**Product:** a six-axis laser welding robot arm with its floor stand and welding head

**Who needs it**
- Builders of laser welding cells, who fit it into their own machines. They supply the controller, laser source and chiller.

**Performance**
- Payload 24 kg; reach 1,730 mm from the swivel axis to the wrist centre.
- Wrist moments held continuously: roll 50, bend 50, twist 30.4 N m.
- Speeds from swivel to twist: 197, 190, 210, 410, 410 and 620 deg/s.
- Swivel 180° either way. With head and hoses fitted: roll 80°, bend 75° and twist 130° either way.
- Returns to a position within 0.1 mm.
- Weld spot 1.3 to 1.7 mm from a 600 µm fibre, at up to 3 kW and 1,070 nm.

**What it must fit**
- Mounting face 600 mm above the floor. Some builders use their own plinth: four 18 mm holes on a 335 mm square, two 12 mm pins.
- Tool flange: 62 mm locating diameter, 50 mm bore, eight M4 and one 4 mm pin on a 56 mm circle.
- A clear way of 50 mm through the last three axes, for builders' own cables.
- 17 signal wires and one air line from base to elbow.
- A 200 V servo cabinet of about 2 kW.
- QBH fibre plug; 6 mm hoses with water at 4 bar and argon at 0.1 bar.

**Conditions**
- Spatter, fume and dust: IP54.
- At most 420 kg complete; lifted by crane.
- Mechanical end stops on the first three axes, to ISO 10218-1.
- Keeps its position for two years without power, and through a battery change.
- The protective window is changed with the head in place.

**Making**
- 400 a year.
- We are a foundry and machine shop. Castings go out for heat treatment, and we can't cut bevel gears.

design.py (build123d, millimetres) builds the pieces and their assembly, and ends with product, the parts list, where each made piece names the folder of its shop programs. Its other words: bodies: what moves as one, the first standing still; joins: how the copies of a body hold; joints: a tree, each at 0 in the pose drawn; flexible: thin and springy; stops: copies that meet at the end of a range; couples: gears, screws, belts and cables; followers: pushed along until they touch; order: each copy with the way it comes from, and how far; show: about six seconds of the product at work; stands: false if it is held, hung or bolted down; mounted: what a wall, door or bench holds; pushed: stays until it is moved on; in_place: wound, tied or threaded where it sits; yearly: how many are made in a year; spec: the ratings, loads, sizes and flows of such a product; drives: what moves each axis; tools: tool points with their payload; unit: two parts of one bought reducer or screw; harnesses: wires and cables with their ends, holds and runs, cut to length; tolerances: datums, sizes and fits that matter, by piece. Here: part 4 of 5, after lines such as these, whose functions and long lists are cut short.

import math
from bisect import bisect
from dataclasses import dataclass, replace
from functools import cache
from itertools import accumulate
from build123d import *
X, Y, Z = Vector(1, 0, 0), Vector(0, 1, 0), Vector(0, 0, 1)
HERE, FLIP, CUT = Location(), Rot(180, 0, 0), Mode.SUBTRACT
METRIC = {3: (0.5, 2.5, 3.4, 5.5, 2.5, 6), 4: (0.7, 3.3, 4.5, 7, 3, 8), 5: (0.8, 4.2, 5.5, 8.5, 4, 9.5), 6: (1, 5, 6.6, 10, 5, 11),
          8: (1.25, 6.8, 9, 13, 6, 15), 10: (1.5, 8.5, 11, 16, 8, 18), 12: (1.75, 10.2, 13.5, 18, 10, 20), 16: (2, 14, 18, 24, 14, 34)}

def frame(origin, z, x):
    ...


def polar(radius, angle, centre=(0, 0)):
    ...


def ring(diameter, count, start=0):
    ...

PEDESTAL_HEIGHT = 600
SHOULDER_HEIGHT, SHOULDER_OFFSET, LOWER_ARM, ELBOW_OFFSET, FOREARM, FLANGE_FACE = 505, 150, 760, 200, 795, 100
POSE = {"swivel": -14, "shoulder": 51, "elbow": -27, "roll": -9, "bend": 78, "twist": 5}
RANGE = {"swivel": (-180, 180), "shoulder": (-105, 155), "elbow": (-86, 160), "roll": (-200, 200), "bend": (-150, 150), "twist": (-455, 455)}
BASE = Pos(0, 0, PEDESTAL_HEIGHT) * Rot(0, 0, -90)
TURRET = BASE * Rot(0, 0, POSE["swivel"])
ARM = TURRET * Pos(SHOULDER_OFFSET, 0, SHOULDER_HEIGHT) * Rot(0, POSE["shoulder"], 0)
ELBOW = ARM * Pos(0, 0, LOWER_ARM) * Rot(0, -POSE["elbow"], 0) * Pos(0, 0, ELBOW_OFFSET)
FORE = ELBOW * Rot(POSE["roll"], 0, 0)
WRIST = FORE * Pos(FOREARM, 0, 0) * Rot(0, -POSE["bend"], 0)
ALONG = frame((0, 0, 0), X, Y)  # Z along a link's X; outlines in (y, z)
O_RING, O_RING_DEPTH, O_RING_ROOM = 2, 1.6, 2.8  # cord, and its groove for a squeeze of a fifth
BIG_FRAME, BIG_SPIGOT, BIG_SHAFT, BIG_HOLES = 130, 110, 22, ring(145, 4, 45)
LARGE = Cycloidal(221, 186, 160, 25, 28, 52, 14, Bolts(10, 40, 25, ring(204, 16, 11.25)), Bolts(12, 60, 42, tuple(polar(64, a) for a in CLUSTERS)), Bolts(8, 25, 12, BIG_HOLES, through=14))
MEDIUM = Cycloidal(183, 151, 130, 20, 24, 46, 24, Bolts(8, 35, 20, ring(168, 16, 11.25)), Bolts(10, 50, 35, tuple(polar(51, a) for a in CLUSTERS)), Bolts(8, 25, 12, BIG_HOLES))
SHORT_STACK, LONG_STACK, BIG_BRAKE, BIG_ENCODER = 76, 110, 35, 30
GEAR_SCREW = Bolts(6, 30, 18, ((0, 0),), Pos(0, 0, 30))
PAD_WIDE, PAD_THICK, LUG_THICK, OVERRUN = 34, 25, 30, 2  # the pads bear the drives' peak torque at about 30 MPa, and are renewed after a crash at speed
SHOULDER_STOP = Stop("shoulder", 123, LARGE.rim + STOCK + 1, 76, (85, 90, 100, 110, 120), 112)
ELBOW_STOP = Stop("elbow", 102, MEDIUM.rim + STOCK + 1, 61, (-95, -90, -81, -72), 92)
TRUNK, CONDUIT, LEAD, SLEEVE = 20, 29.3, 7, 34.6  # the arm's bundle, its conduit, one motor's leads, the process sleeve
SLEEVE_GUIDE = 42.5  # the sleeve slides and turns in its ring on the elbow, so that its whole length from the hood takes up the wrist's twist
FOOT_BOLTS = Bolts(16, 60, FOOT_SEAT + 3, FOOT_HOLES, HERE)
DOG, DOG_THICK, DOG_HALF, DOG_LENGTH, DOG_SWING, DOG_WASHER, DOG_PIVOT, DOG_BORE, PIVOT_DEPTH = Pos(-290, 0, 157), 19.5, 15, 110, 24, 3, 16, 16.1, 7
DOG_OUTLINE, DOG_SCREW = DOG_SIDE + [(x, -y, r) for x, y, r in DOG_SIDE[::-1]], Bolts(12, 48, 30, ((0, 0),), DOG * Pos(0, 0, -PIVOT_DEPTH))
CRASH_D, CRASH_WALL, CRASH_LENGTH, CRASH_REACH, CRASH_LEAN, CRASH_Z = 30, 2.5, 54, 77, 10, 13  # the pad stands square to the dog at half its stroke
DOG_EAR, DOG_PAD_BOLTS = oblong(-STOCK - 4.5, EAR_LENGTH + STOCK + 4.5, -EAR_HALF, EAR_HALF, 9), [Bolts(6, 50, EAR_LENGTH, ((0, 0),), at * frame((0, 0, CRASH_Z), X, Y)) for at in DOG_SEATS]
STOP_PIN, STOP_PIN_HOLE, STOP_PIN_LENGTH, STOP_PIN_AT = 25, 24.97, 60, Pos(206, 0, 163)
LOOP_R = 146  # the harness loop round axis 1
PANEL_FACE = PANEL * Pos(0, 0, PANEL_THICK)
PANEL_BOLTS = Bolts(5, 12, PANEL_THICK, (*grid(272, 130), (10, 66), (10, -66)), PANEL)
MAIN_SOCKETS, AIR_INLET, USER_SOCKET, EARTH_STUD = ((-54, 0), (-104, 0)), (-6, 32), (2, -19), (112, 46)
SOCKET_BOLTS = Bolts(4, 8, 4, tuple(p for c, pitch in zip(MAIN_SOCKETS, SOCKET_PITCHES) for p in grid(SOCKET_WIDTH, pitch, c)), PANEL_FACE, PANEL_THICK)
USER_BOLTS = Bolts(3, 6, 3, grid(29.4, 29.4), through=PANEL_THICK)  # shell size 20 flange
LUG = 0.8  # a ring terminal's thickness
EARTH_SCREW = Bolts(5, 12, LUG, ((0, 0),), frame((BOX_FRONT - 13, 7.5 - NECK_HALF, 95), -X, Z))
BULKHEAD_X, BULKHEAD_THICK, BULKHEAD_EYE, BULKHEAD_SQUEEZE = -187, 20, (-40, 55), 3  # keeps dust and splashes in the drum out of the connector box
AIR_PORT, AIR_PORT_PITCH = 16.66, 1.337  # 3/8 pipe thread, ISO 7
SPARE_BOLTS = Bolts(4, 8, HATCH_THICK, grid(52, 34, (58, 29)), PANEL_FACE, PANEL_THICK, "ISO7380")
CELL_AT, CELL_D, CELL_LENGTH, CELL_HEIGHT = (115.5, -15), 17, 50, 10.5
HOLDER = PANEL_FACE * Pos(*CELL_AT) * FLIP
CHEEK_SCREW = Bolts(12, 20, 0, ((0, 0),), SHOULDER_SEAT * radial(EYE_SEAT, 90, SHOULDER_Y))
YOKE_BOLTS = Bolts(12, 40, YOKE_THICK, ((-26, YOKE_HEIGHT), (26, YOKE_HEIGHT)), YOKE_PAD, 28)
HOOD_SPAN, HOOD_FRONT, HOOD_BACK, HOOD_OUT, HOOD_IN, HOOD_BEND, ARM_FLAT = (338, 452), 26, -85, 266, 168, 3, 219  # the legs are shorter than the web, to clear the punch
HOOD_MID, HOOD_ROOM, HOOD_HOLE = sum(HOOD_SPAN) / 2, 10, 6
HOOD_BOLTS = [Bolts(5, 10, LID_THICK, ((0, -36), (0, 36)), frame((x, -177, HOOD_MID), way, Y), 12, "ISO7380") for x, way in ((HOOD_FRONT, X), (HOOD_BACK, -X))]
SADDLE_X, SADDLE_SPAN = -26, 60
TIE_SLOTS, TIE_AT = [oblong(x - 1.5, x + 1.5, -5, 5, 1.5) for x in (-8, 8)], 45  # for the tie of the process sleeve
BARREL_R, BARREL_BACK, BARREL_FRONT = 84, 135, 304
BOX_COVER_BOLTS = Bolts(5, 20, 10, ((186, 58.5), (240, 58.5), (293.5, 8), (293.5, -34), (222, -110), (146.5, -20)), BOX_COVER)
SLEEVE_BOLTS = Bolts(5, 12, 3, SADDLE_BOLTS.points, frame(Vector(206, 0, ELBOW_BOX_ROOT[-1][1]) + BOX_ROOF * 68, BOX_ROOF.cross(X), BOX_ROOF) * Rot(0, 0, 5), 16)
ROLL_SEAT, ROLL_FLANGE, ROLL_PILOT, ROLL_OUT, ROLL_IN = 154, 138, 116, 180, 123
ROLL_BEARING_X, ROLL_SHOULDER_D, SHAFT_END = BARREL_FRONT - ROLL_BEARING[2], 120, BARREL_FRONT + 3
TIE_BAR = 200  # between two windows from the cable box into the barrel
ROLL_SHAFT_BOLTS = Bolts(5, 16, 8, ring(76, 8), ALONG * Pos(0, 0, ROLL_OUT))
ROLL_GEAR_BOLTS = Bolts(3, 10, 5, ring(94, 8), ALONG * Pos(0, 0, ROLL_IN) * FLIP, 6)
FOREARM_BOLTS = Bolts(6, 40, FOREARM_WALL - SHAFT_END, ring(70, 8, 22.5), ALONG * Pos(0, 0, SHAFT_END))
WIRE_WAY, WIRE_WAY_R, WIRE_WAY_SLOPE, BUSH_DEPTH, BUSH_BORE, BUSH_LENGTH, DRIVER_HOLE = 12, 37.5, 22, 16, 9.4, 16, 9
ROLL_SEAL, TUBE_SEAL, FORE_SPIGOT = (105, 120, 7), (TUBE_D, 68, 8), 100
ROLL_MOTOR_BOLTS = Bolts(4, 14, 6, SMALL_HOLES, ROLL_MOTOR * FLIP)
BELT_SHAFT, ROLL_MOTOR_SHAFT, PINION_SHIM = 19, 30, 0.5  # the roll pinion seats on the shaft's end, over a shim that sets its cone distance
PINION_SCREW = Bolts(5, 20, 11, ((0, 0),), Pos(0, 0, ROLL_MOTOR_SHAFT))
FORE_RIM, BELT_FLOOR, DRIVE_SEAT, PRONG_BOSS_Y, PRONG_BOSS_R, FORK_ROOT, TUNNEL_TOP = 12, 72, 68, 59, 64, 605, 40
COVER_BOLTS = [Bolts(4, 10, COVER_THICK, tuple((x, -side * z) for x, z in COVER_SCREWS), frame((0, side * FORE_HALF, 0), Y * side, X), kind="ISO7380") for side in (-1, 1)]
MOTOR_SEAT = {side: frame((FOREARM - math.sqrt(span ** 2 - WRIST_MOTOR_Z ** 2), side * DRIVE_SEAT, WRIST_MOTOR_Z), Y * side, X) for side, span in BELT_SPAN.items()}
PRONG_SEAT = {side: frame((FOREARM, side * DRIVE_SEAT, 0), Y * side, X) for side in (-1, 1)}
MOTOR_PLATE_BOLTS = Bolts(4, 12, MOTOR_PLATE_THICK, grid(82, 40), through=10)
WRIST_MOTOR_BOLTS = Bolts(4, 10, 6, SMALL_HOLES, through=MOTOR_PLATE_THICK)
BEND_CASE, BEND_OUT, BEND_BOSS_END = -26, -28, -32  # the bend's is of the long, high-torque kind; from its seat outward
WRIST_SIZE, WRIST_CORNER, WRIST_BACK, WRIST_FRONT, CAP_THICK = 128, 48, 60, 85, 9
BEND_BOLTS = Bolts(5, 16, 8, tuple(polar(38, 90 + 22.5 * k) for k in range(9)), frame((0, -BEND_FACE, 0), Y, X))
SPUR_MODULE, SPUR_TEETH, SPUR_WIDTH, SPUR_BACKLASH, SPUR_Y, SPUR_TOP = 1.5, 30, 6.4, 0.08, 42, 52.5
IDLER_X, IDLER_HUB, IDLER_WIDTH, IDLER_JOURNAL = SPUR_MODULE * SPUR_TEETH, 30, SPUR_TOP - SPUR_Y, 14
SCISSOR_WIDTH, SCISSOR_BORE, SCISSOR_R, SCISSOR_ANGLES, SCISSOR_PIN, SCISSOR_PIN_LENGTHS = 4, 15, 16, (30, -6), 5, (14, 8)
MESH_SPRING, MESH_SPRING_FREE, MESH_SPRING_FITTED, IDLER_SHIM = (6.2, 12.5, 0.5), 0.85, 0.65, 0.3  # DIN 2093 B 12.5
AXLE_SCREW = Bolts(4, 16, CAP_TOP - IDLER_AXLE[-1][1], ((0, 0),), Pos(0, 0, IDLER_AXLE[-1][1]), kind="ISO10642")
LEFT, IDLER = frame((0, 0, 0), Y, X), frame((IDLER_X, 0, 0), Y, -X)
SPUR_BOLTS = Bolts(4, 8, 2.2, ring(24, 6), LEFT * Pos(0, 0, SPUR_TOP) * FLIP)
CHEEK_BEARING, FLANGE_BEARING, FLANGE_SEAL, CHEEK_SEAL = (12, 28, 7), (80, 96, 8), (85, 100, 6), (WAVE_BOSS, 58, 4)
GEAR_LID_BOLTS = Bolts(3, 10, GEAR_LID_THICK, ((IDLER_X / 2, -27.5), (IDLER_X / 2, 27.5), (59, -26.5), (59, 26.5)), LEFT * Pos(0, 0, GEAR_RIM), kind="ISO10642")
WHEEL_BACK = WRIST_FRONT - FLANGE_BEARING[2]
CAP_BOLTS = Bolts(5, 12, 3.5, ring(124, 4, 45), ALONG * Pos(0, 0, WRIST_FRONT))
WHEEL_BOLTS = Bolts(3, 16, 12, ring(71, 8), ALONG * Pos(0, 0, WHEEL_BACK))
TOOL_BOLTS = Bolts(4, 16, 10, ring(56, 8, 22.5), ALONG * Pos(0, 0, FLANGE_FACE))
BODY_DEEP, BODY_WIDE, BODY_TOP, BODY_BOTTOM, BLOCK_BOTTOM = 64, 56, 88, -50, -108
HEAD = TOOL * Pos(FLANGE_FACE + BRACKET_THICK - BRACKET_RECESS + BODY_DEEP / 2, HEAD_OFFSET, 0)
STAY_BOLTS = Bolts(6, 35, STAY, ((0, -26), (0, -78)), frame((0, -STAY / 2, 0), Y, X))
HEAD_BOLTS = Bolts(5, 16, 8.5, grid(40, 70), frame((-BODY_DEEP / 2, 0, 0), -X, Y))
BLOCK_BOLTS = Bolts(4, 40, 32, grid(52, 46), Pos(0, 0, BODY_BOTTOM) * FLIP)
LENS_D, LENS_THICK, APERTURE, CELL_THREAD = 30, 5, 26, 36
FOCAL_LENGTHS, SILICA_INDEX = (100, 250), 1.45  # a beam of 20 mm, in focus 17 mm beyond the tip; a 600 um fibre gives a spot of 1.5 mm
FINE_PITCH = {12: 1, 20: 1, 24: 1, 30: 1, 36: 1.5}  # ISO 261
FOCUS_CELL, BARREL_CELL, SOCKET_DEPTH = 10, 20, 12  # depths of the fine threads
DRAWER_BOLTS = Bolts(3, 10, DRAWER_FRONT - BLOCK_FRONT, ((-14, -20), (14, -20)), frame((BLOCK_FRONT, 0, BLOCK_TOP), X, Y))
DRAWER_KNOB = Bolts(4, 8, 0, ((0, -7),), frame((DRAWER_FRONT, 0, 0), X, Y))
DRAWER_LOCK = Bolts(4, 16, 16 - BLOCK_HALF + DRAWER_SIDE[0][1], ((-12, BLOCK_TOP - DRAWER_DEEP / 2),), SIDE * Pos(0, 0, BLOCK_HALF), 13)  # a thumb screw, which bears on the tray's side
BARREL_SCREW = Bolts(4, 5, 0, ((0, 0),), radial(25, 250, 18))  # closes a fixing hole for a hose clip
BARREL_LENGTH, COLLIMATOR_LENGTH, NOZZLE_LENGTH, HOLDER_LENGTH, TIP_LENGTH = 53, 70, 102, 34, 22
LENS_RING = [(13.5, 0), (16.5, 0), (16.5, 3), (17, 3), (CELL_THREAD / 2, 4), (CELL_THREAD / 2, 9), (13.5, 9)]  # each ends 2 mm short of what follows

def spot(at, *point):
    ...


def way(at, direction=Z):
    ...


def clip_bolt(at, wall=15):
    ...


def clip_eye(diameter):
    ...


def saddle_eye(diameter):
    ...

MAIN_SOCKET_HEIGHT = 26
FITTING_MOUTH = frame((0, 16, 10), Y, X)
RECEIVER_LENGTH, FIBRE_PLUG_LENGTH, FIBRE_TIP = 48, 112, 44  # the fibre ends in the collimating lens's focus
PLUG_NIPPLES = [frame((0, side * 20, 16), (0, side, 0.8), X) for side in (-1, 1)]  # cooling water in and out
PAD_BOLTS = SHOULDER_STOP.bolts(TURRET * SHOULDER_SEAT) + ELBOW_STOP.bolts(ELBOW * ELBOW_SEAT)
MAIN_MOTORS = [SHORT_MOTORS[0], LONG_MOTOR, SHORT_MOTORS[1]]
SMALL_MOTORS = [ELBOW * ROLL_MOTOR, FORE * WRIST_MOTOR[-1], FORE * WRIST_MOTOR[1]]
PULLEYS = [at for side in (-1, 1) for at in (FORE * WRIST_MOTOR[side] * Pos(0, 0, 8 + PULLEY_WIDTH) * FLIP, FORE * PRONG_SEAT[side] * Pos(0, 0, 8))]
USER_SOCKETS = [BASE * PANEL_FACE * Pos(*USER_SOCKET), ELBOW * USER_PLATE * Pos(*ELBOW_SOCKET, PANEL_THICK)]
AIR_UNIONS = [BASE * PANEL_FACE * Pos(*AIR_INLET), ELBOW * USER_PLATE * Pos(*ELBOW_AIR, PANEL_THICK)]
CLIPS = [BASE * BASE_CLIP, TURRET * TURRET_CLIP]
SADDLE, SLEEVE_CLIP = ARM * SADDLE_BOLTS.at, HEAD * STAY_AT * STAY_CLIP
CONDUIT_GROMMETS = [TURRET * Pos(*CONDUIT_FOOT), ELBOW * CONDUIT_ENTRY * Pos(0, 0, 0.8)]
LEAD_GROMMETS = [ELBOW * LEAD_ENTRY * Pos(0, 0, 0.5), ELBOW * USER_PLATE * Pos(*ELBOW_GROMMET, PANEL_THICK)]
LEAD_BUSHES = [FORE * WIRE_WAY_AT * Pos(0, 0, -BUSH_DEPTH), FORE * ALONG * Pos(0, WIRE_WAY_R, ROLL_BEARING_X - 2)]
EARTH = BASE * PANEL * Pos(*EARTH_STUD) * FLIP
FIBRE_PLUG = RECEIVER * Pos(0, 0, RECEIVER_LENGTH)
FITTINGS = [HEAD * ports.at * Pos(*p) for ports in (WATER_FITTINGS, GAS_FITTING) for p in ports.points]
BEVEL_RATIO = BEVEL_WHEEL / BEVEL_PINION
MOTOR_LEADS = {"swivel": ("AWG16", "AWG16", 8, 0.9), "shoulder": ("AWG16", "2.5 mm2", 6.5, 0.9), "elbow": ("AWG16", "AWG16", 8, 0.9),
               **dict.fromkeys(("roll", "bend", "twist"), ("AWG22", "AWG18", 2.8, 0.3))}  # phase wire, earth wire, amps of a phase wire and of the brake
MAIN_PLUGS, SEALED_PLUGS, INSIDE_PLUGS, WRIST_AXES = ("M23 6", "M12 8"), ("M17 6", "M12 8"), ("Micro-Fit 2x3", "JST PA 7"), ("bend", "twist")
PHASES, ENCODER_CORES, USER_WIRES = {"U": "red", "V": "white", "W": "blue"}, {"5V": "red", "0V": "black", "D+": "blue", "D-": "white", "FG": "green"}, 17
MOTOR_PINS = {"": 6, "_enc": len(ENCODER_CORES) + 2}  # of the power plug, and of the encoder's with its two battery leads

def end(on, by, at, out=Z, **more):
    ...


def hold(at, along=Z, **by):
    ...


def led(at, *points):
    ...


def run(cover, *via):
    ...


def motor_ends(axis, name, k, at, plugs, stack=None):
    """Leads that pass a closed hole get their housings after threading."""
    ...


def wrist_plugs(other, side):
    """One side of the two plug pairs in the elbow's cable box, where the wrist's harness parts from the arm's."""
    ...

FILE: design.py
def arm_pin(axis, pin, suffix=""):
    """Where the arm's harness ends for a motor's pin: at the motor, or at the wrist's plugs."""
    return f"wrist{suffix}.{MOTOR_PINS[suffix] * WRIST_AXES.index(axis) + pin}" if axis in WRIST_AXES else f"{axis}{suffix}.{pin}"


def motor_wires(k, axis):
    size, earth, amps, brake = MOTOR_LEADS[axis]
    leads = [*((pin, phase, f"{size} PTFE 600 V {colour}", amps) for pin, (phase, colour) in enumerate(PHASES.items(), 1)), (5, "BK+", "AWG24 PTFE orange", brake), (6, "BK-", "AWG24 PTFE grey", brake)]
    wires = [[f"{axis}_{net}", f"power.{6 * k + pin}", arm_pin(axis, pin), kind, load] for pin, net, kind, load in leads]
    if axis == "shoulder":
        wires += [[net, f"power.{36 + pin}", *rest] for pin, (net, _, *rest) in enumerate(wires[:3], 1)]
    return [*wires, ["PE", "star.1", arm_pin(axis, 4), f"{earth} PTFE green-yellow"],
            *([net, f"backup.{2 * k + pin}", arm_pin(axis, len(ENCODER_CORES) + pin, "_enc"), f"AWG26 PTFE {colour}", 0.001] for pin, net, colour in ((1, "BAT", "brown"), (2, "GND", "black")))]


def wrist_wires(axis):
    """The same wires again, from the wrist's plugs to the motor."""
    onward = {arm_pin(axis, pin, suffix): f"{axis}{suffix}.{pin}" for suffix, pins in MOTOR_PINS.items() for pin in range(1, pins + 1)}
    return [[net, to, onward[to], *rest] for net, _, to, *rest in motor_wires(0, axis)]


def encoder_cable(axis, start, to):
    """start and to: the first of five pins at each end. The last is the screen's drain wire, in a sleeve."""
    (a, first), (b, last) = start.split("."), to.split(".")
    return {"kind": "2x2x0.14 screened twisted pair robot cable with drain wire", "d": 4, "from": a, "to": b,
            "cores": [[f"{axis}_{net}", str(int(first) + k), str(int(last) + k), colour, 0.15 * (k < 2)] for k, (net, colour) in enumerate(ENCODER_CORES.items())]}


def fitting(k):
    return end(f"Hose fitting-{k}", "fitting", FITTINGS[k - 1] * FITTING_MOUTH)


def hose(start, to):
    return {"kind": "white PU hose", "d": 6, "from": start, "to": to}


MAIN_MOUTHS = [BASE * PANEL_FACE * Pos(*p, MAIN_SOCKET_HEIGHT) for p in MAIN_SOCKETS]
MAIN_BACKS = [BASE * PANEL_FACE * Pos(*p, -12) * FLIP for p in MAIN_SOCKETS]
SWIVEL_LOOP = led(BASE, *[(*polar(LOOP_R, a), z) for a, z in ((255, 33), (290, 33), (325, 33), (360, 34), (385, 54), (396, 104), (385, 154), (360, 175), (325, 176), (292, 176))])
ROLL_COIL = led(ELBOW * ALONG, *[(*polar(54 if k else 78, 200 + 45 * k), TIE_BAR + 16 + 2 * k) for k in range(22)])

HARNESSES = [
    {"name": "Arm", "after": "Clip screw-2",  # its loop is clipped to turret and base before these are joined; both tails wait coiled in the cable boxes, and are led on as the arm grows
     "ends": {
         "power": end("Connector plate-1", "heavy-duty 75", MAIN_BACKS[0], drawn="Power socket-1", amps=10),
         "signal": end("Connector plate-1", "heavy-duty 55", MAIN_BACKS[1], drawn="Signal socket-1", amps=10),
         "earth": end("Earth stud-1", "ring M5", EARTH * Pos(0, 0, 4.7) * Rot(0, 0, 150), X), "backup": {"board": "Battery board-1", "ref": "J3"},
         "star": hold(BASE * Pos(-235, -62, 95), (1, 0.3, -0.6), by="splice"),
         **{f"user{k}": end(f"User socket-{k}", "solder", at * Pos(0, 0, -12) * FLIP, pitch=1.2) for k, at in enumerate(USER_SOCKETS, 1)},
         **{f"air{k}": end(f"Air union-{k}", "fitting", at * Pos(0, 0, -22) * FLIP) for k, at in enumerate(AIR_UNIONS, 1)},
         **motor_ends("swivel", "Main", 1, MAIN_MOTORS[0], MAIN_PLUGS, SHORT_STACK), **motor_ends("shoulder", "Shoulder", 1, MAIN_MOTORS[1], MAIN_PLUGS, LONG_STACK),
         **motor_ends("elbow", "Main", 2, MAIN_MOTORS[2], MAIN_PLUGS, SHORT_STACK), **motor_ends("roll", "Roll", 1, SMALL_MOTORS[0], SEALED_PLUGS), **wrist_plugs("Wrist", -1)},

     "holds": {
         "root": hold(BASE * Pos(BULKHEAD_X, *BULKHEAD_EYE), X, by="Foam bulkhead-1"), **{f"clip{k}": hold(at * clip_eye(TRUNK), by=f"Harness clip-{k}") for k, at in enumerate(CLIPS, 1)},
         "turret": hold(TURRET * Pos(-62, -142, 262), (1, -0.8, 0.05)), "well": hold(TURRET * Pos(-100, -40, 325), Y), "cheek": hold(TURRET * Pos(-60, 76, 400), (0.2, 0.3, 1)),
         **{f"gland{k}": hold(at * Pos(0, 0, -6), by=f"Conduit grommet-{k}") for k, at in enumerate(CONDUIT_GROMMETS, 1)},
         "saddle": hold(SADDLE * saddle_eye(CONDUIT), by="Conduit clamp-1"),
         "box": hold(ELBOW * Pos(212, -168, -72), (0.77, -0.1, 0.64)), "roll_gland": hold(LEAD_GROMMETS[0] * Pos(0, 0, -6), by="Lead grommet-1"),
         "web": hold(ELBOW * Pos(186, -35, -116), (-0.5, 1, -0.1)), "elbow_gland": hold(LEAD_GROMMETS[1] * Pos(0, 0, -1), by="Plate grommet-1"), "elbow_fork": hold(ELBOW * Pos(100, 105, -95), (-1, 0.2, 0.5))},
     "runs": [
         ["power", 195, "root"], run("ties", "signal", 230, "root"), ["earth", 120, "star", 70, "root"], run("ties", "backup", 220, "root"), ["user1", 175, "root"], ["air1", 175, "root"],  # plate and battery lid come off with all plugged
         run("braid", "root", 118, "clip1"), run("spiral", "clip1", 925, *SWIVEL_LOOP, "clip2"),
         run("braid", "clip2", 190, *led(TURRET, (-60, -133, 190), (-90, -120, 228)), "turret", 152, *led(TURRET, (-10, -185, 250)), "gland1"),
         run("sleeve", "turret", 102, *led(TURRET, (-35, -168, 288)), "swivel"), run("sleeve", "turret", 145, *led(TURRET, (-95, -95, 305)), "well", 185, *led(TURRET, (-98, 50, 335)), "cheek"),
         run("sleeve", "well", 95, *led(TURRET, (-114, -12, 345)), "swivel_enc"), run("sleeve", "cheek", 150, *led(TURRET, (-35, 110, 480)), "shoulder"),
         run("sleeve", "cheek", 285, *led(TURRET, (0, 125, 425), (90, 190, 385)), "shoulder_enc"),
         run("conduit 22", "gland1", 650, *led(TURRET, (50, -205, 470)), *led(ARM, (-45, -228, 150)), "saddle", 595, *led(ARM, (-26, -250, 560), (-20, -255, 680), (10, -235, 750)), "gland2"),
         run("braid", "gland2", 55, "box"), run("sleeve", "box", 100, *led(ELBOW, (200, -172, -40)), "roll_gland"),
         run("sleeve", "roll_gland", 135, *led(ELBOW, (118, -168, -80), (100, -165, -115)), "roll"), run("sleeve", "roll_gland", 165, *led(ELBOW, (118, -186, -75), (100, -190, -105)), "roll_enc"),
         run("braid", "box", 155, *led(ELBOW, (218, -120, -85), (197, -70, -114)), "web"), ["web", 70, "user2"], ["web", 115, *led(ELBOW, (140, -20, -160)), "air2"],
         run("sleeve", "web", 100, "elbow_gland", 90, "elbow_fork", 165, *led(ELBOW, (30, 70, -30)), "elbow"), run("sleeve", "elbow_fork", 310, *led(ELBOW, (-60, 120, -120), (-125, 124, -170)), "elbow_enc"),
         ["box", 75, "wrist"], ["box", 72, "wrist_enc"]],
     "wires": [*(wire for k, axis in enumerate(MOTOR_LEADS) for wire in motor_wires(k, axis)), *(["PE", start, "earth.1", "2.5 mm2 green-yellow"] for start in ("power.PE", "star.1")),
               *[[f"USER{pin}", f"user1.{pin}", f"user2.{pin}", "AWG26 PTFE yellow", 1] for pin in range(1, USER_WIRES + 1)]],
     "cables": [*(encoder_cable(axis, f"signal.{len(ENCODER_CORES) * k + 1}", arm_pin(axis, 1, "_enc")) for k, axis in enumerate(MOTOR_LEADS)), hose("air1", "air2")]},
    {"name": "Wrist", "after": "Lead bush-2",  # wound on the roll shaft on the bench; it goes into the barrel with the shaft
     "ends": {**wrist_plugs("Arm", 1), **motor_ends("bend", "Wrist", 1, SMALL_MOTORS[1], INSIDE_PLUGS), **motor_ends("twist", "Wrist", 2, SMALL_MOTORS[2], INSIDE_PLUGS)},
     "holds": {"fork": hold(ELBOW * Pos(245, -155, 26), (-0.7, 0.5, 0.5)), "bar": hold(ELBOW * ALONG * Rot(0, 0, 164) * Pos(BARREL_R + 4, 0, TIE_BAR), Y, tie="Elbow housing-1", after="@roll reducer"),
               "shaft": hold(LEAD_BUSHES[1], by="Lead bush-2"), "sealed": hold(LEAD_BUSHES[0], -Z, by="Lead bush-1", after="@forearm"), "floor": hold(FORE * Pos(410, 44, 49), X, by="tape", on="Forearm-1", after="@forearm")},
     "runs": [["wrist", 46, "fork"], ["wrist_enc", 54, "fork"],
              run("sleeve", "fork", 125, *led(ELBOW, (208, -115, 48)), "bar", 1020, *ROLL_COIL, *led(FORE, (ROLL_BEARING_X - 20, 0, WIRE_WAY_R)), "shaft"), ["shaft", 37, "sealed"],
              ["sealed", 72, "bend"], ["sealed", 142, "bend_enc"], run("tape", "sealed", 137, *led(FORE, (348, 18, 60), (375, 40, 54)), "floor"),
              run("tape", "floor", 100, *led(FORE, (435, 0, 70)), "twist"), run("tape", "floor", 130, *led(FORE, (440, -25, 62)), "twist_enc")],
     "wires": [wire for axis in WRIST_AXES for wire in wrist_wires(axis)],
     "cables": [encoder_cable(axis, arm_pin(axis, 1, "_enc"), f"{axis}_enc.1") for axis in WRIST_AXES]},
    {"name": "Battery", "after": "Encoder battery-1",
     "ends": {"cell": end("Encoder battery-1", "lead", BASE * HOLDER * frame((0, -CELL_LENGTH / 2, CELL_HEIGHT), -Y, X)), "board": {"board": "Battery board-1", "ref": "J1"}},
     "runs": [run("twisted", "cell", 100, *led(BASE * HOLDER, (-16, -30, 30)), "board")],
     "wires": [["CELL1", "cell.1", "board.1", "AWG24 red", 0.001], ["GND", "cell.2", "board.2", "AWG24 black", 0.001]]},
    {"name": "Earth strap", "after": "Earth screw-1",
     "ends": {"plate": end("Earth stud-1", "ring M5", EARTH * Pos(0, 0, 4.7 + LUG) * Rot(0, 0, 195), X), "base": end("Earth screw-1", "ring M5", BASE * EARTH_SCREW.at * Rot(0, 0, -90), X)},
     "runs": [["plate", 130, *led(BASE, (-285, -45, 118)), "base"]], "wires": [["PE", "plate.1", "base.1", "2.5 mm2 green-yellow"]]},
    {"name": "Supply",
     "ends": {**{name: end(f"{name.title()} socket-1", f"heavy-duty {pins}", at * Rot(0, 0, 90), amps=10) for name, pins, at in zip(("power", "signal"), (75, 55), MAIN_MOUTHS)},
              "cabinet": {"by": "open", "at": spot(BASE, -900, -110, 15 - PEDESTAL_HEIGHT), "out": way(BASE, X)}},
     "holds": {"fork": hold(BASE * Pos(-560, -30, -40), (-0.1, -0.4, -1))},
     "runs": [["power", 230, "fork"], ["signal", 260, "fork"], run("sleeve", "fork", 805, *led(BASE, (-575, -95, -235), (-610, -148, -470)), "cabinet")],
     "cables": [{"kind": "motor and brake cable", "d": 18, "from": "cabinet", "to": "power", "amps": 8}, {"kind": "screened encoder cable", "d": 12, "from": "cabinet", "to": "signal", "amps": 0.9}]},
    {"name": "Process",
     "ends": {"source": {"by": "open", "at": spot(BASE, -300, -330, 20 - PEDESTAL_HEIGHT), "out": way(BASE * Rot(0, 0, -35) * Rot(0, -14, 0), X)},
              "fibre": end("Fibre plug-1", "mould", FIBRE_PLUG * Pos(0, 0, FIBRE_PLUG_LENGTH)),
              "water_in": end("Fibre plug-1", "fitting", FIBRE_PLUG * PLUG_NIPPLES[0]), "water_out": fitting(2), "gas": fitting(3)},
     "holds": {"hood": hold(ARM * Pos(SADDLE_X, -HOOD_OUT - SLEEVE / 2 - 0.5, HOOD_MID + TIE_AT), tie="Conduit hood-1"),
               "cuff": hold(SLEEVE_CLIP * clip_eye(SLEEVE), by="Sleeve clip-1")},
     "runs": [run("conduit 26", "source", 2080, *led(TURRET, (160, -290, -480), (190, -250, -200), (190, -245, 40), (170, -240, 385)), *led(ARM, (-60, -270, 250)),
                  "hood", 2650, *led(ARM, (-25, -310, 620)), *led(ELBOW, (-25, -315, -140), (-25, -290, 30), (20, -235, 115), (100, -135, 115)),
                  *led(ELBOW * SLEEVE_BOLTS.at * saddle_eye(SLEEVE_GUIDE), (0, 0, -30), (0, 0, 0), (0, 0, 30)), *led(FORE, (330, -55, 143), (495, -12, 146), (600, 30, 150)),
                  *led(HEAD, (-10, 180, 90), (20, 290, 100), (50, 360, 240), (40, 310, 420), (20, 190, 520), (5, 70, 520)), "cuff"),
              ["cuff", 74.5, "fibre"], ["cuff", 191, *led(HEAD, (4, -34, 330)), "water_in"], ["cuff", 473, *led(HEAD, (28, -10, 330), (44, -16, 150), (46, -16, 40)), "water_out"],
              ["cuff", 531, *led(HEAD, (0, -28, 330), (0, -42, 100)), "gas"]],
     "cables": [{"kind": "black armoured laser fibre", "d": 7, "from": "source", "to": "fibre"}, *(hose("source", name) for name in ("water_out", "water_in", "gas"))]},
    {"name": "Water link",
     "ends": {"plug": end("Fibre plug-1", "fitting", FIBRE_PLUG * PLUG_NIPPLES[1]), "body": fitting(1)},
     "runs": [["plug", 285, *led(HEAD, (6, 48, 284), (18, 62, 250), (36, 22, 160)), "body"]], "cables": [hose("plug", "body")]},
]


# ================================================================ product
def copies(name, first, last=None):
    """copies("Pin", 3) is Pin-1 to Pin-3; copies("Pin", 4, 6) is Pin-4 to Pin-6."""
    return [f"{name}-{k}" for k in (range(first, last + 1) if last else range(1, first + 1))]


def made(folder, material, finish, *threads):
    return {"folder": folder, "material": material, "finish": finish, **({"threads": list(threads)} if threads else {})}


def bought(name, material, finish, grams, threads=()):
    return {"bought": name, "material": material, "finish": finish, "grams": grams, **({"threads": list(threads)} if threads else {})}


def screw(bolts, finish="blackened steel"):
    return {"bought": f"{bolts.kind} M{bolts.size}x{bolts.length}", "finish": finish}


def thread(size, z0, z1, male=False, at=(0, 0), pitch=None):
    return {"male": male, "d": size, "pitch": pitch or (METRIC[size][0] if size < 12 or any(at) else FINE_PITCH[size]), "from": [*at, z0], "to": [*at, z1]}


def threads(size, points, z0, z1):
    return [thread(size, z0, z1, at=p) for p in points]


def motor_pieces(name, label, grams, rotor_threads=()):
    return {f"{name} {part}": bought(label, "steel", "steel" if part == "rotor" else BLACK, g, rotor_threads * (part == "rotor")) for part, g in zip(MOTOR_PARTS, grams)}


def cycloidal_pieces(name, label, unit, grams):
    bolts = unit.carrier_bolts
    return {f"{name} reducer case": bought(label, "steel", "blackened steel", grams[0]),
            f"{name} reducer carrier": bought(label, "steel", "steel", grams[1], threads(bolts.size, bolts.points, unit.out, unit.out - bolts.thread)),
            f"{name} input gear": bought(label, "steel", "steel", 190),
            f"{name} case O-ring": bought(f"O-ring {unit.pilot - 4} x 2 NBR", "rubber NBR", RUBBER, 2), f"{name} carrier O-ring": bought(f"O-ring {2 * unit.seal - O_RING:g} x 2 NBR", "rubber NBR", RUBBER, 2),
            f"{name} case screw": screw(unit.case_bolts), f"{name} carrier screw": screw(bolts, "zinc steel")}


def strain_wave_pieces(name, label, grams, output_threads, input_threads=()):
    return {f"{name} {part}": bought(label, "steel", "steel", g, t) for part, g, t in zip(WAVE_PARTS, grams, ((), output_threads, input_threads))}


def bearing_pieces(name, label, grams):
    return {f"{name} bearing {part} ring": bought(label, "steel", "steel", grams * share) for part, share in (("inner", 0.35), ("outer", 0.65))}


def lip_seal(sizes):
    return bought("radial lip seal {} x {} x {} NBR".format(*sizes), "rubber NBR", RUBBER, round(sizes[1] / 5))


def motor(name, k, parts=None):
    return [f"{name} motor {part}-{k}" for part in parts or MOTOR_PARTS]


def wave(name):
    return [f"{name} {part}-1" for part in WAVE_PARTS]


def bearing(name, k=1):
    return [f"{name} bearing inner ring-{k}", f"{name} bearing outer ring-{k}"]


def hinge(name, on, moves, at, axis=Z):
    joint = {"name": name, "type": "hinge", "on": on, "moves": moves, "at": at.position, "axis": way(at, axis)}
    return {**joint, "range": [end - POSE[name] for end in RANGE[name]]} if name in RANGE else joint


def fit(diameter, at, z, size="H7", **more):
    """A round feature, by a point z along its axis."""
    return {"at": list(spot(at, 0, 0, z)), "d": diameter, "size": size, **more}


def level(at, *point, within=0.02):
    """A plane face, by a point on it."""
    return {"at": list(spot(at, *point)), "place": within}


def reducer_fits(unit, at):
    return [fit(unit.pilot, at, -10, ra=1.6), fit(BIG_SPIGOT, at, unit.motor + 4)]


def put(names, at=None, direction=Z, travel=60, *more):
    """A step of the order: from a direction of the frame at, or along several moves, from the place outward."""
    step = {"put": [names] if isinstance(names, str) else names}
    if more:
        return {**step, "path": [way(at, move) for move in (direction * travel, *more)]}
    return {**step, "from": way(at, direction), "travel": travel} if at else step


def group(name, *steps):
    return {"group": name, "steps": list(steps)}


def reducer_group(name, size, k, at):
    return group(f"{name} reducer", put([f"{size} reducer case-{k}", f"{size} reducer carrier-{k}"]), put(f"{size} case O-ring-{k}", at, -Z, 30), put(f"{size} carrier O-ring-{k}", at, Z, 10))


def main_motor_group(name, unit, gear, k):
    return group(f"{name} motor", put(unit), put([gear, f"Motor O-ring-{k}"], MAIN_MOTORS[k - 1]), put(f"Input gear screw-{k}", MAIN_MOTORS[k - 1]))


def pad_steps(name, first, link):
    return [put(copies(f"{name} stop pad", 2), link, -Y), *(put(f"Pad screw-{k}", PAD_BOLTS[k - 1].at, Z, 40) for k in (first, first + 1))]


def wrist_motor_steps(name, side):
    k, at = (side + 3) // 2, FORE * MOTOR_SEAT[side]
    return [group(f"{name} motor", put(motor("Wrist", k)), put(f"Motor plate-{k}", at), put(copies("Wrist motor screw", 4 * k - 3, 4 * k), at, -Z, 130), put(f"Pulley-{2 * k - 1}", at),
                  put(f"Set screw-{2 * k - 1}", PULLEYS[2 * k - 2], Y, 30)), put(f"@{name} motor", at, Z, 160), put(copies("Drive screw", 4 * k - 3, 4 * k), at)]


def user_port_steps(k):
    at = USER_SOCKETS[k - 1]
    return [put([f"User socket-{k}", f"Air union-{k}"], at), put([*copies("Small screw", 4 * k - 3, 4 * k), f"Air plug-{k}"], at), put(f"Air union nut-{k}", at, -Z)]


BLUE, BLACK, RUBBER, ANODISED = "#1b3f8b paint", "black paint", "black rubber", "#3b3833 anodised aluminium"
STEEL, SHEET, ALLOY, CAST_ALLOY, GEAR_STEEL = "mild steel S235", "steel DC01", "aluminium 6061-T6", "aluminium A356", "alloy steel 42CrMo4"
YOKE_STEEL, CASE_STEEL = "structural steel S355", "case-hardening steel 16MnCr5"
MOTOR_PARTS, WAVE_PARTS = ("stator", "rotor", "brake", "encoder"), ("circular spline", "flexspline", "wave generator")
FIXED_PARTS = ("stator", "brake", "encoder")
MAIN_RATIO, ROLL_RATIO, BEND_RATIO, TWIST_RATIO = 121, 50, 80, 30
SHAFT_THREAD = threads(6, GEAR_SCREW.points, 30, 30 - GEAR_SCREW.thread)
STUB_THREAD = thread(CELL_THREAD, -3, -10, True)

product = {
    "name": "Six-axis laser welding robot arm",
    "yearly": 400,
    # The aluminium castings go out for T6, and base and pedestal for stress relief, before they are milled: the shop has no step for either
    "pieces": {
        "Floor plate": made("floor_plate", STEEL, BLACK), "Column": made("column", STEEL, BLACK), "Gusset": made("gusset", STEEL, BLACK), "Top plate": made("top_plate", STEEL, BLACK),
        "Base": made("base", "cast iron", BLUE), "Connector plate": made("connector_plate", SHEET, BLUE), "Spare lid": made("spare_lid", SHEET, BLUE), "Battery lid": made("battery_lid", SHEET, BLUE),
        "Swivel dog": made("swivel_dog", YOKE_STEEL, "blackened steel"), "Battery board": made("battery_board", "FR4", "green plastic"), "Foam bulkhead": made("bulkhead", "foam", "black foam"),
        "Turret": made("turret", "ductile iron", BLUE), "Cable lid": made("cable_lid", SHEET, BLUE), "Transport yoke": made("transport_yoke", YOKE_STEEL, "#d98f1c paint"),
        "Lower arm": made("lower_arm", "ductile iron", BLUE), "Conduit hood": made("conduit_hood", SHEET, BLUE),
        "Elbow housing": made("elbow_housing", CAST_ALLOY, BLUE), "Box cover": made("box_cover", CAST_ALLOY, BLUE), "User plate": made("user_plate", SHEET, BLUE), "Gear case": made("gear_case", CAST_ALLOY, BLUE),
        "Roll shaft": made("roll_shaft", "steel C45", "blackened steel"), "Roll clamp ring": made("roll_ring", ALLOY, BLUE), "Guard tube": made("guard_tube", "steel C45", "blackened steel"), "Wheel shim": made("wheel_shim", SHEET, "steel"),
        "Seal sleeve": made("seal_sleeve", "stainless steel 420", "stainless steel"), "Forearm": made("forearm", CAST_ALLOY, BLUE), "Forearm cover": made("forearm_cover", "aluminium 5052-H32", BLUE), "Motor plate": made("motor_plate", STEEL, "zinc steel"), "Pulley": made("pulley", "aluminium 7075-T6", "aluminium"),
        "Wrist frame": made("wrist_frame", CAST_ALLOY, BLUE), "Gear lid": made("gear_lid", ALLOY, BLUE), "Wrist cap": made("wrist_cap", ALLOY, BLUE), "Tool flange": made("flange", GEAR_STEEL, "blackened steel"),
        **{f"{name.title()} spur gear": made(f"{name}_spur", CASE_STEEL, "steel") for name in ("drive", "scissor", "idler")},
        "Scissor spring": made("scissor_spring", "spring steel", "steel"), "Spring keeper": made("spring_keeper", "steel C45", "steel"), "Idler axle": made("idler_axle", GEAR_STEEL, "steel"), "Axle cap": made("idler_cap", GEAR_STEEL, "steel"),
        "Axle cup": made("axle_cup", "phosphor bronze", "bronze"), "Seal plate": made("seal_plate", "stainless steel 304", "stainless steel"), "Sleeve stay": made("sleeve_stay", ALLOY, ANODISED),
        "Head bracket": made("head_bracket", ALLOY, "aluminium"), "Head body": made("head_body", ALLOY, ANODISED, thread(CELL_THREAD, BODY_TOP, BODY_TOP - SOCKET_DEPTH), thread(CELL_THREAD, BODY_BOTTOM, BODY_BOTTOM + FOCUS_CELL)),
        "Window block": made("window_block", ALLOY, ANODISED, thread(CELL_THREAD, BLOCK_BOTTOM, BLOCK_BOTTOM + SOCKET_DEPTH)), "Window drawer": made("window_drawer", ALLOY, ANODISED),
        "Lens ring": made("lens_ring", ALLOY, ANODISED, thread(CELL_THREAD, LENS_RING[-1][1], 3, True)),
        "Lens barrel": made("lens_barrel", ALLOY, ANODISED, STUB_THREAD, thread(CELL_THREAD, BARREL_LENGTH, BARREL_LENGTH - BARREL_CELL)),
        "Collimator tube": made("collimator", ALLOY, "aluminium", STUB_THREAD, thread(30, COLLIMATOR_LENGTH, COLLIMATOR_LENGTH - SOCKET_DEPTH)),
        "Nozzle tube": made("nozzle_tube", ALLOY, ANODISED, STUB_THREAD, thread(24, NOZZLE_LENGTH, NOZZLE_LENGTH - SOCKET_DEPTH)),
        "Tip holder": made("tip_holder", "brass C360", "nickel", thread(24, -2, -10, True), thread(12, HOLDER_LENGTH, HOLDER_LENGTH - 10)), "Nozzle tip": made("nozzle_tip", "copper", "copper", thread(12, -2, -8, True)),

        # Flanges, pilots and shaft diameters are the standard ones; the short shafts, the wrist's reducers and the bevels are ordered to drawing.
        **motor_pieces("Main motor", "AC servo motor 200 V 1.5 kW 7.2 N m, 4500 rpm at most, 130 frame, shaft 22 x 30 with oil seal, 24 V brake 12 N m and absolute encoder", (3900, 1900, 1400, 300), SHAFT_THREAD),
        **motor_pieces("Shoulder motor", "AC servo motor 200 V 2.5 kW 12 N m, 4500 rpm at most, 130 frame, shaft 22 x 30 with oil seal, 24 V brake 20 N m and absolute encoder", (5600, 3000, 1500, 300), SHAFT_THREAD),
        **motor_pieces("Roll motor", "AC servo motor 200 V 400 W 1.27 N m, 6000 rpm at most, 60 frame, IP67 with M17 and M12 sockets, shaft 14 x 30 with oil seal, 24 V brake 1.3 N m and absolute encoder", (820, 390, 420, 90),
                       threads(5, PINION_SCREW.points, ROLL_MOTOR_SHAFT, ROLL_MOTOR_SHAFT - PINION_SCREW.thread)),
        **motor_pieces("Wrist motor", "AC servo motor 200 V 400 W 1.27 N m, 6000 rpm at most, 60 frame, shaft 14 x 19 with oil seal, 24 V brake 1.3 N m and absolute encoder", (820, 380, 400, 80)),
        **cycloidal_pieces("Main", "cycloidal reducer RV-125N, ratio 121, with angular contact main bearings and input gear", LARGE, (4700, 9200)),
        **cycloidal_pieces("Elbow", "cycloidal reducer RV-60N, ratio 121, with angular contact main bearings and input gear", MEDIUM, (2900, 6000)),
        **strain_wave_pieces("Roll", "flat hollow strain wave reducer size 40, ratio 50, with crossed roller output bearing", (1480, 640, 830), threads(5, ROLL_SHAFT_BOLTS.points, ROLL_OUT, ROLL_OUT - ROLL_SHAFT_BOLTS.thread), threads(3, ROLL_GEAR_BOLTS.points, ROLL_IN, ROLL_IN + 6)),
        **strain_wave_pieces("Bend", "high-torque strain wave reducer size 25, ratio 80, 82 N m rated and 178 peak, with crossed roller output bearing", (500, 850, 190), threads(5, ring(76, 16), BEND_OUT, BEND_OUT + 10)),
        **strain_wave_pieces("Twist", "flat strain wave reducer size 25, ratio 30, with crossed roller output bearing", (380, 450, 190),
                             threads(SPUR_BOLTS.size, SPUR_BOLTS.points, SPUR_TOP - DRIVE_SEAT, SPUR_TOP - DRIVE_SEAT + SPUR_BOLTS.thread)),
        "Roll bevel pinion": bought("Zerol bevel pinion module 2, 23 teeth, hardened and ground, keyed blind bore 14", "steel", "steel", 200),
        "Roll bevel gear": bought("Zerol bevel ring gear module 2, 40 teeth, hardened and ground, flanged", "steel", "steel", 390),
        "Twist bevel pinion": bought("bevel pinion module 2, 23 teeth, hardened and lapped, bore 26, hub 30 with a driving lug", "steel", "steel", 75),
        "Twist bevel gear": bought("bevel ring gear module 2, 40 teeth, hardened and lapped, tapped", "steel", "steel", 210, threads(3, WHEEL_BOLTS.points, WHEEL_BACK - IDLER_X, WHEEL_BACK - IDLER_X - 5.5)),
        **bearing_pieces("Roll", "crossed roller bearing RE9016, 90 x 130 x 16", 750), **bearing_pieces("Flange", "crossed roller bearing RA8008, 80 x 96 x 8", 110),
        **bearing_pieces("Cheek", "deep groove ball bearing 16001 C3, 12 x 28 x 7, C 5.1 kN, C0 2.37 kN", 19), **bearing_pieces("Idler", "angular contact ball bearing 7000A, 10 x 26 x 8, matched with light preload, C 5.35 kN, C0 2.6 kN", 19),
        "Bend belt": bought("toothed belt HTD 950-5M-9", "rubber", RUBBER, 35), "Twist belt": bought("toothed belt HTD 740-5M-9", "rubber", RUBBER, 27),
        "Tube seal": lip_seal(TUBE_SEAL), "Roll seal": lip_seal(ROLL_SEAL), "Cheek seal": lip_seal(CHEEK_SEAL), "Flange seal": lip_seal(FLANGE_SEAL),
        "Grease plug": bought("socket screw plug M10 with thread sealant", "steel", "zinc steel", 5, [thread(10, 0, -9, True)]),
        **{f"{name} stop pad": bought(f"urethane stop pad {PAD_WIDE} x {stop.top - stop.floor - 1} x {PAD_THICK}, 95 Shore A, on a steel plate", "polyurethane", RUBBER, g)
           for name, stop, g in (("Shoulder", SHOULDER_STOP, 42), ("Elbow", ELBOW_STOP, 27))},
        "Swivel stop pad": bought(f"single-use crash damper {CRASH_D} x {CRASH_LENGTH}, folding tube, 50 kN over 31 mm, tapped M6", "aluminium", "aluminium", 43, [thread(DOG_PAD_BOLTS[0].size, 0, 8)]),
        "Swivel stop pin": bought(f"hardened dowel pin {STOP_PIN} h6 x {STOP_PIN_LENGTH}", "steel", BLUE, 230), "Dog screw": bought(f"shoulder screw ISO 7379 {DOG_PIVOT} x {DOG_SCREW.grip}, M12", "steel", "blackened steel", 96, [thread(12, 0, -18, True, pitch=DOG_SCREW.pitch)]),
        **dict.fromkeys(("Gear plug", "Water plug"), bought("socket screw plug M6 with thread sealant", "stainless steel", "stainless steel", 1, [thread(6, 0, -6, True)])),
        "Motor O-ring": bought("O-ring 110 x 2 NBR", "rubber NBR", RUBBER, 1.3), "Tube O-ring": bought("O-ring 54 x 2 NBR", "rubber NBR", RUBBER, 0.7), "Passage O-ring": bought("O-ring 55 x 1.5 FKM", "rubber FKM", RUBBER, 0.6),
        "Mesh spring": {**bought("disc spring DIN 2093 B 12.5, 12.5 x 6.2 x 0.5, 0.85 high", "spring steel", "blackened steel", 0.4), "flexible": True},
        "Shim": bought(f"shim ring 4 x 13 x {IDLER_SHIM}, hardened, chosen to suit", "steel", "steel", 0.3), "Pinion shim": bought("shim ring DIN 988 6 x 12 x 0.5, chosen to suit", "steel", "steel", 0.3),
        "Bearing spacer": bought("shim ring DIN 988 10 x 16 x 1.5, ground to the pinion's shoulder", "steel", "steel", 1.4),
        **{name: bought(f"hardened cylindrical roller {SCISSOR_PIN} x {length}", "steel", "steel", round(0.154 * length, 1)) for name, length in zip(("Drive gear pin", "Scissor pin"), SCISSOR_PIN_LENGTHS)},
        "Power socket": bought("heavy-duty bulkhead connector size 10B with gasket and 75 crimp contacts, 10 A 250 V", "aluminium", "grey paint", 180),
        "Signal socket": bought("heavy-duty bulkhead connector size 6B with gasket and 55 crimp contacts, 10 A 250 V", "aluminium", "grey paint", 150),
        "User socket": bought("circular connector JL05-2A20-29, 17 pins, with cap", "aluminium", "zinc steel", 55),
        "Air union": bought("bulkhead union Rc 3/8 to 6 mm tube", "brass", "nickel", 45, [thread(AIR_PORT, 10, 1, pitch=AIR_PORT_PITCH), thread(20, 0, -12, True)]),
        "Air plug": bought("socket pipe plug R 3/8", "brass", "nickel", 15, [thread(AIR_PORT, 13, 3, True, pitch=AIR_PORT_PITCH)]), "Air union nut": bought("lock nut M20 x 1", "brass", "nickel", 8, [thread(20, 0, 5)]),
        "Battery holder": bought("snap holder for one A cell", "PP", "black plastic", 7), "Encoder battery": bought("lithium backup cell ER17505 3.6 V 3.6 Ah with lead and plug", "steel", "#5b3a8c plastic", 26),
        "Harness clip": bought("rubber-lined P-clip 20 mm DIN 3016", "steel", "zinc steel", 14), "Conduit clamp": bought("clamp for conduit NW 22, two holes", "PA6", "black plastic", 12),
        "Sleeve clamp": bought("sliding support for conduit NW 26, bore 42.5, two holes", "PA6", "black plastic", 16),
        "Conduit grommet": bought("split grommet for conduit NW 22", "rubber NBR", RUBBER, 14), "Lead grommet": bought("split cable grommet 16 mm", "rubber NBR", RUBBER, 2),
        "Plate grommet": bought("cable grommet 16 mm for 4 mm sheet", "rubber NBR", RUBBER, 1), "Lead bush": bought("cable sealing bush 12 x 16 with flared mouths", "rubber NBR", RUBBER, 1),
        **{f"{name} lens": bought(f"fused silica lens 30 mm, f {f}, coated for 1070 nm", "glass", "clear", 9) for name, f in zip(("Collimating", "Focusing"), FOCAL_LENGTHS)},
        "Protective window": bought("fused silica protective window 30 x 2", "glass", "clear", 3),
        "Window seal": bought("window sealing ring 26 x 30.7 x 2 with a tapered lip, 50 Shore A", "silicone", "white plastic", 0.4),
        **{name: bought(f"knurled thumb screw DIN 464 M4 x {b.length}", "stainless steel", "stainless steel", 8, [thread(4, 0, -b.length, True)]) for name, b in (("Drawer knob", DRAWER_KNOB), ("Drawer lock screw", DRAWER_LOCK))},
        "Sleeve clip": bought("rubber-lined P-clip 35 mm DIN 3016", "steel", "blackened steel", 22),
        "Fibre receiver": bought("QBH fibre connector, bayonet receiver and plug", "stainless steel", "stainless steel", 190, [thread(30, 0, -10, True)]),
        "Fibre plug": bought("QBH fibre connector, bayonet receiver and plug", "stainless steel", "stainless steel", 220),
        "Hose fitting": bought("push-in swivel elbow M6 to 6 mm tube", "brass", "nickel", 9, [thread(6, 0, -4, True)]),
        "Foot pin": {"bought": "ISO2338 12x30"}, "Lug pin": {"bought": "ISO2338 12x60"}, **dict.fromkeys(("Tool pin", "Dowel"), {"bought": "ISO2338 4x12"}), "Standoff": {"bought": "STANDOFF M3x10"},
        **dict.fromkeys(("Foot washer", "Dog washer"), {"bought": "ISO7089 M16"}), "Foot nut": {"bought": "ISO4032 M16"}, "Earth nut": {"bought": "ISO4032 M5"}, "Set screw": {"bought": "ISO4026 M3x6"},
        "Foot bolt": screw(FOOT_BOLTS), "Panel screw": screw(PANEL_BOLTS), "Earth stud": {"bought": "ISO4762 M5x16", "finish": "zinc steel"}, "Earth screw": screw(EARTH_SCREW, "zinc steel"), "Main socket screw": screw(SOCKET_BOLTS), "Small screw": screw(USER_BOLTS), "Lid screw": screw(SPARE_BOLTS),

        "Clip screw": screw(clip_bolt(HERE)), "Yoke screw": screw(YOKE_BOLTS), "Blanking screw": screw(CHEEK_SCREW), "Main motor screw": screw(LARGE.motor_bolts, "zinc steel"), "Input gear screw": screw(GEAR_SCREW), "Pad screw": screw(PAD_BOLTS[0]), "Ear screw": screw(DOG_PAD_BOLTS[0]),
        "Hood screw": screw(HOOD_BOLTS[0]), "Housing screw": screw(BOX_COVER_BOLTS), "Cover screw": screw(COVER_BOLTS[0]), "Roll motor screw": screw(ROLL_MOTOR_BOLTS), "Roll gear screw": screw(ROLL_GEAR_BOLTS),
        "Roll screw": screw(ROLL_SHAFT_BOLTS), "Forearm screw": screw(FOREARM_BOLTS), "Wrist motor screw": screw(WRIST_MOTOR_BOLTS), "Drive screw": screw(MOTOR_PLATE_BOLTS), "Bend screw": screw(BEND_BOLTS),
        "Spur screw": screw(SPUR_BOLTS), "Gear lid screw": screw(GEAR_LID_BOLTS), "Cap screw": screw(CAP_BOLTS), "Twist gear screw": screw(WHEEL_BOLTS), "Tool screw": screw(TOOL_BOLTS),
        "Head screw": screw(HEAD_BOLTS), "Block screw": screw(BLOCK_BOLTS), "Drawer screw": screw(DRAWER_BOLTS), "Axle screw": screw(AXLE_SCREW), "Pinion screw": screw(PINION_SCREW), "Stay screw": screw(STAY_BOLTS), "Barrel screw": screw(BARREL_SCREW),
    },
    "bodies": {
        "base": ["Base-1"],
        "turret": ["Turret-1", "Cable lid-1", "Lug pin-1", "Transport yoke-1", "Harness clip-2", "Clip screw-2", "Conduit grommet-1", *copies("Yoke screw", 2), *copies("Panel screw", 7, 12), *copies("Main reducer case", 2),
                   *copies("Main case O-ring", 2), *copies("Main case screw", 32), *motor("Main", 1, FIXED_PARTS), *motor("Shoulder", 1, FIXED_PARTS), *copies("Motor O-ring", 2), *copies("Main motor screw", 8), *copies("Grease plug", 2, 3),
                   *copies("Shoulder stop pad", 2), *copies("Pad screw", 2), "Swivel stop pin-1", "Blanking screw-1"],
        "swivel dog": ["Swivel dog-1"],
        "lower arm": ["Lower arm-1", "Main reducer carrier-2", "Main carrier O-ring-2", "Elbow reducer carrier-1", "Elbow carrier O-ring-1", "Conduit hood-1", *copies("Main carrier screw", 13, 24), *copies("Elbow carrier screw", 12),
                      *copies("Grease plug", 4, 5), "Conduit clamp-1", *copies("Panel screw", 13, 14), *copies("Hood screw", 4)],
        "elbow housing": ["Elbow housing-1", "Box cover-1", "User plate-1", "Gear case-1", "Tube seal-1", "Elbow reducer case-1", "Elbow case O-ring-1", "Motor O-ring-3", "Grease plug-6", "Gear plug-1", "Gear plug-4", "User socket-2", "Air union-2", "Air plug-2", "Air union nut-2", "Conduit grommet-2",
                          "Roll circular spline-1", "Roll bearing outer ring-1", "Roll clamp ring-1", "Roll seal-1", *copies("Elbow case screw", 16), *motor("Main", 2, FIXED_PARTS), *motor("Roll", 1, FIXED_PARTS),
                          *copies("Main motor screw", 9, 12), *copies("Elbow stop pad", 2), *copies("Pad screw", 3, 4), *copies("Housing screw", 24), *copies("Cover screw", 3), *copies("Small screw", 5, 8),
                          "Lead grommet-1", "Plate grommet-1", "Sleeve clamp-1", *copies("Panel screw", 15, 16), *copies("Roll motor screw", 4), *copies("Roll screw", 9, 16)],
        "forearm": ["Forearm-1", "Seal sleeve-1", *copies("Lead bush", 2), "Roll flexspline-1", "Roll shaft-1", "Roll bearing inner ring-1", "Guard tube-1", "Tube O-ring-1", "Bend belt-1", "Twist belt-1", "Bend circular spline-1", "Twist circular spline-1", *copies("Roll screw", 8),
                    *copies("Forearm screw", 8), *copies("Forearm cover", 2), *copies("Cover screw", 4, 25), *copies("Motor plate", 2), *copies("Wrist motor screw", 8), *copies("Drive screw", 32),
                    *motor("Wrist", 1, FIXED_PARTS), *motor("Wrist", 2, FIXED_PARTS)],
        "wrist": ["Wrist frame-1", "Passage O-ring-1", *copies("Gear plug", 2, 3), "Bend flexspline-1", "Cheek bearing outer ring-1", "Idler axle-1", "Axle cap-1", "Axle screw-1", "Bearing spacer-1", *copies("Dowel", 4), "Gear lid-1", "Cheek seal-1", "Flange bearing outer ring-1", "Wrist cap-1", "Flange seal-1", *copies("Bend screw", 9),
                  *copies("Idler bearing inner ring", 2), *copies("Axle cup", 2), "Mesh spring-1", "Shim-1", *copies("Gear lid screw", 4), *copies("Cap screw", 4)],
        "flange": ["Tool flange-1", "Flange bearing inner ring-1", "Twist bevel gear-1", "Tool pin-1", "Head bracket-1", "Head body-1", *copies("Water plug", 2), "Window block-1", "Window drawer-1", "Protective window-1", "Window seal-1",
                   "Lens barrel-1", "Collimator tube-1", "Fibre receiver-1", "Fibre plug-1", "Nozzle tube-1", "Tip holder-1", "Nozzle tip-1", *copies("Twist gear screw", 8), *copies("Tool screw", 8), *copies("Head screw", 4),
                   *copies("Block screw", 4), *copies("Drawer screw", 2), "Collimating lens-1", "Focusing lens-1", *copies("Lens ring", 2), *copies("Hose fitting", 3),
                   "Seal plate-1", "Drawer knob-1", "Drawer lock screw-1", "Barrel screw-1", *copies("Dowel", 5, 6), "Sleeve stay-1", *copies("Stay screw", 2), "Sleeve clip-1", "Clip screw-3"],
        "swivel rotor": ["Main motor rotor-1", "Main input gear-1", "Input gear screw-1"],
        "shoulder rotor": ["Shoulder motor rotor-1", "Main input gear-2", "Input gear screw-2"],
        "elbow rotor": ["Main motor rotor-2", "Elbow input gear-1", "Input gear screw-3"],
        "roll rotor": ["Roll motor rotor-1", "Roll bevel pinion-1", "Pinion shim-1", "Pinion screw-1"],
        "roll input": ["Roll wave generator-1", "Wheel shim-1", "Roll bevel gear-1", *copies("Roll gear screw", 8)],
        "bend rotor": ["Wrist motor rotor-1", "Pulley-1", "Set screw-1"],
        "bend input": ["Bend wave generator-1", "Pulley-2", "Set screw-2"],
        "twist rotor": ["Wrist motor rotor-2", "Pulley-3", "Set screw-3"],
        "twist input": ["Twist wave generator-1", "Pulley-4", "Set screw-4"],
        "twist spur": ["Twist flexspline-1", "Drive spur gear-1", "Drive gear pin-1", "Scissor spur gear-1", "Scissor pin-1", "Scissor spring-1", "Spring keeper-1", "Cheek bearing inner ring-1", *copies("Spur screw", 6)],
        "twist idler": ["Twist bevel pinion-1", "Idler spur gear-1", *copies("Idler bearing outer ring", 2)],
    },
    # Screws go in with medium thread lock, which also seals those tapped through into a grease or belt room. Covers, lids, clamp rings,
    # the wrist's flanges and the heads of the forearm's screws are bedded in liquid gasket. Neither is drawn or listed
    "joins": [
        ["Column-1", "Floor plate-1", "weld"], ["Column-1", "Top plate-1", "weld"], *[[g, other, "weld"] for g in copies("Gusset", 4) for other in ("Column-1", "Floor plate-1")],  # MIG fillets
        *[[pin, "Top plate-1", "press"] for pin in copies("Foot pin", 2)], *[[post, "Battery lid-1", "press"] for post in copies("Standoff", 4)], ["Encoder battery-1", "Battery holder-1", "snap"],  # the standoffs are clinched
        ["Foam bulkhead-1", "Base-1", "press"], ["Lug pin-1", "Turret-1", "press"], ["Swivel stop pin-1", "Turret-1", "press"], ["Conduit grommet-1", "Turret-1", "press"], ["Plate grommet-1", "User plate-1", "press"],
        ["Lead bush-1", "Forearm-1", "press"], ["Lead bush-2", "Roll shaft-1", "press"], ["Guard tube-1", "Roll shaft-1", "glue"], ["Seal sleeve-1", "Forearm-1", "glue"],  # retaining compound
        ["Tube seal-1", "Gear case-1", "press"], ["Roll seal-1", "Roll clamp ring-1", "press"], ["Cheek seal-1", "Gear lid-1", "press"], ["Flange seal-1", "Wrist cap-1", "press"],
        *[[part, "Twist bevel pinion-1", "glue"] for part in ("Idler spur gear-1", *copies("Idler bearing outer ring", 2))],  # retaining compound, which leaves the bearings' preload as it is
        ["Axle cup-1", "Wrist frame-1", "press"], ["Axle cup-2", "Gear lid-1", "press"], ["Drive gear pin-1", "Drive spur gear-1", "press"], ["Scissor pin-1", "Scissor spur gear-1", "press"],
        *[[pin, "Wrist frame-1", "press"] for pin in copies("Dowel", 4)], *[[pin, "Head body-1", "press"] for pin in copies("Dowel", 5, 6)],
        ["Cheek bearing inner ring-1", "Drive spur gear-1", "glue"],  # oil-tolerant anaerobic retaining compound, on the journal only; it cures with the ring home on the keeper
        ["Tool pin-1", "Tool flange-1", "press"], ["Window seal-1", "Window drawer-1", "press"],
    ],
    # The ranges are the bare arm's. As it is dressed here, the controller's limits are narrower: shoulder from -90 while the yoke is on,
    # and with head and process sleeve roll 90 either way, bend -90 to 85 and twist 150 either way.
    "joints": [
        hinge("swivel", "base", "turret", TURRET), hinge("shoulder", "turret", "lower arm", ARM, Y), hinge("elbow", "lower arm", "elbow housing", ARM * Pos(0, 0, LOWER_ARM), -Y),
        hinge("roll", "elbow housing", "forearm", ELBOW * Pos(BARREL_FRONT, 0, 0), X), hinge("bend", "forearm", "wrist", WRIST, -Y), hinge("twist", "wrist", "flange", WRIST * Pos(WRIST_FRONT, 0, 0), X),
        *[hinge(name, on, name, at) for name, on, at in (
            ("swivel rotor", "turret", MAIN_MOTORS[0]), ("shoulder rotor", "turret", MAIN_MOTORS[1]), ("elbow rotor", "elbow housing", MAIN_MOTORS[2]),
            ("roll input", "elbow housing", ELBOW * ALONG * Pos(0, 0, ROLL_SEAT)), ("roll rotor", "elbow housing", SMALL_MOTORS[0]),
            ("bend input", "forearm", FORE * PRONG_SEAT[-1]), ("bend rotor", "forearm", SMALL_MOTORS[1]),
            ("twist idler", "wrist", WRIST * IDLER * Pos(0, 0, SPUR_Y)), ("twist spur", "wrist", WRIST * LEFT * Pos(0, 0, SPUR_Y)), ("twist input", "forearm", FORE * PRONG_SEAT[1]), ("twist rotor", "forearm", SMALL_MOTORS[2]))],
        {**hinge("swivel dog", "base", "swivel dog", BASE * DOG * Pos(0, 0, DOG_THICK / 2)), "range": [-DOG_SWING, DOG_SWING]},
    ],
    "stops": [{"joint": "swivel dog", "at": side * DOG_SWING, "between": ["Swivel dog-1", f"Swivel stop pad-{k}"]} for k, side in ((1, -1), (2, 1))],
    "followers": [{"joint": "swivel dog", "between": ["Swivel dog-1", "Swivel stop pin-1"], "pushed": True}],
    "couples": [
        {"follows": "swivel rotor", "drive": "swivel", "ratio": MAIN_RATIO, "between": ["Main input gear-1", "Main reducer carrier-1"], "unit": True},
        {"follows": "shoulder rotor", "drive": "shoulder", "ratio": -MAIN_RATIO, "between": ["Main input gear-2", "Main reducer carrier-2"], "unit": True},
        {"follows": "elbow rotor", "drive": "elbow", "ratio": -MAIN_RATIO, "between": ["Elbow input gear-1", "Elbow reducer carrier-1"], "unit": True},
        {"follows": "roll input", "drive": "roll", "ratio": -ROLL_RATIO, "between": ["Roll wave generator-1", "Roll flexspline-1"], "unit": True},
        {"follows": "roll rotor", "drive": "roll input", "ratio": BEVEL_RATIO, "between": ["Roll bevel pinion-1", "Roll bevel gear-1"]},
        {"follows": "bend input", "drive": "bend", "ratio": -BEND_RATIO, "between": ["Bend wave generator-1", "Bend flexspline-1"], "unit": True},
        {"follows": "bend rotor", "drive": "bend input", "between": ["Pulley-1", "Pulley-2"], "belt": "Bend belt-1"},
        {"follows": "twist idler", "drive": "twist", "ratio": -BEVEL_RATIO, "between": ["Twist bevel pinion-1", "Twist bevel gear-1"]},
        {"follows": "twist spur", "drive": "twist idler", "ratio": -1, "between": ["Drive spur gear-1", "Idler spur gear-1"]},
        {"follows": "twist input", "drive": "twist spur", "ratio": -TWIST_RATIO, "between": ["Twist wave generator-1", "Twist flexspline-1"], "unit": True},
        {"follows": "twist rotor", "drive": "twist input", "between": ["Pulley-3", "Pulley-4"], "belt": "Twist belt-1"},
    ],
    # The twist's gears react on the bend, which holds both allowed moments at once without end: 50 + 30.4 / 1.74 = 67.5 N m.
    "drives": [  # each the lesser of the motor through its gearing and the reducer's own rating
        {"joint": "swivel", "by": motor("Main", 1)[:2], "rated": 740, "peak": 2200, "speed": 197, "brake": True},
        {"joint": "shoulder", "by": motor("Shoulder", 1)[:2], "rated": 1225, "peak": 3060, "speed": 190, "brake": True},
        {"joint": "elbow", "by": motor("Main", 2)[:2], "rated": 600, "peak": 1500, "speed": 210, "brake": True},
        {"joint": "roll", "by": motor("Roll", 1)[:2], "rated": 76, "peak": 216, "speed": 410, "brake": True},
        {"joint": "bend", "by": motor("Wrist", 1)[:2], "rated": 70, "peak": 178, "speed": 410, "brake": True},
        {"joint": "twist", "by": motor("Wrist", 2)[:2], "rated": 45, "peak": 58, "speed": 620, "brake": True, "with": "bend"},
    ],
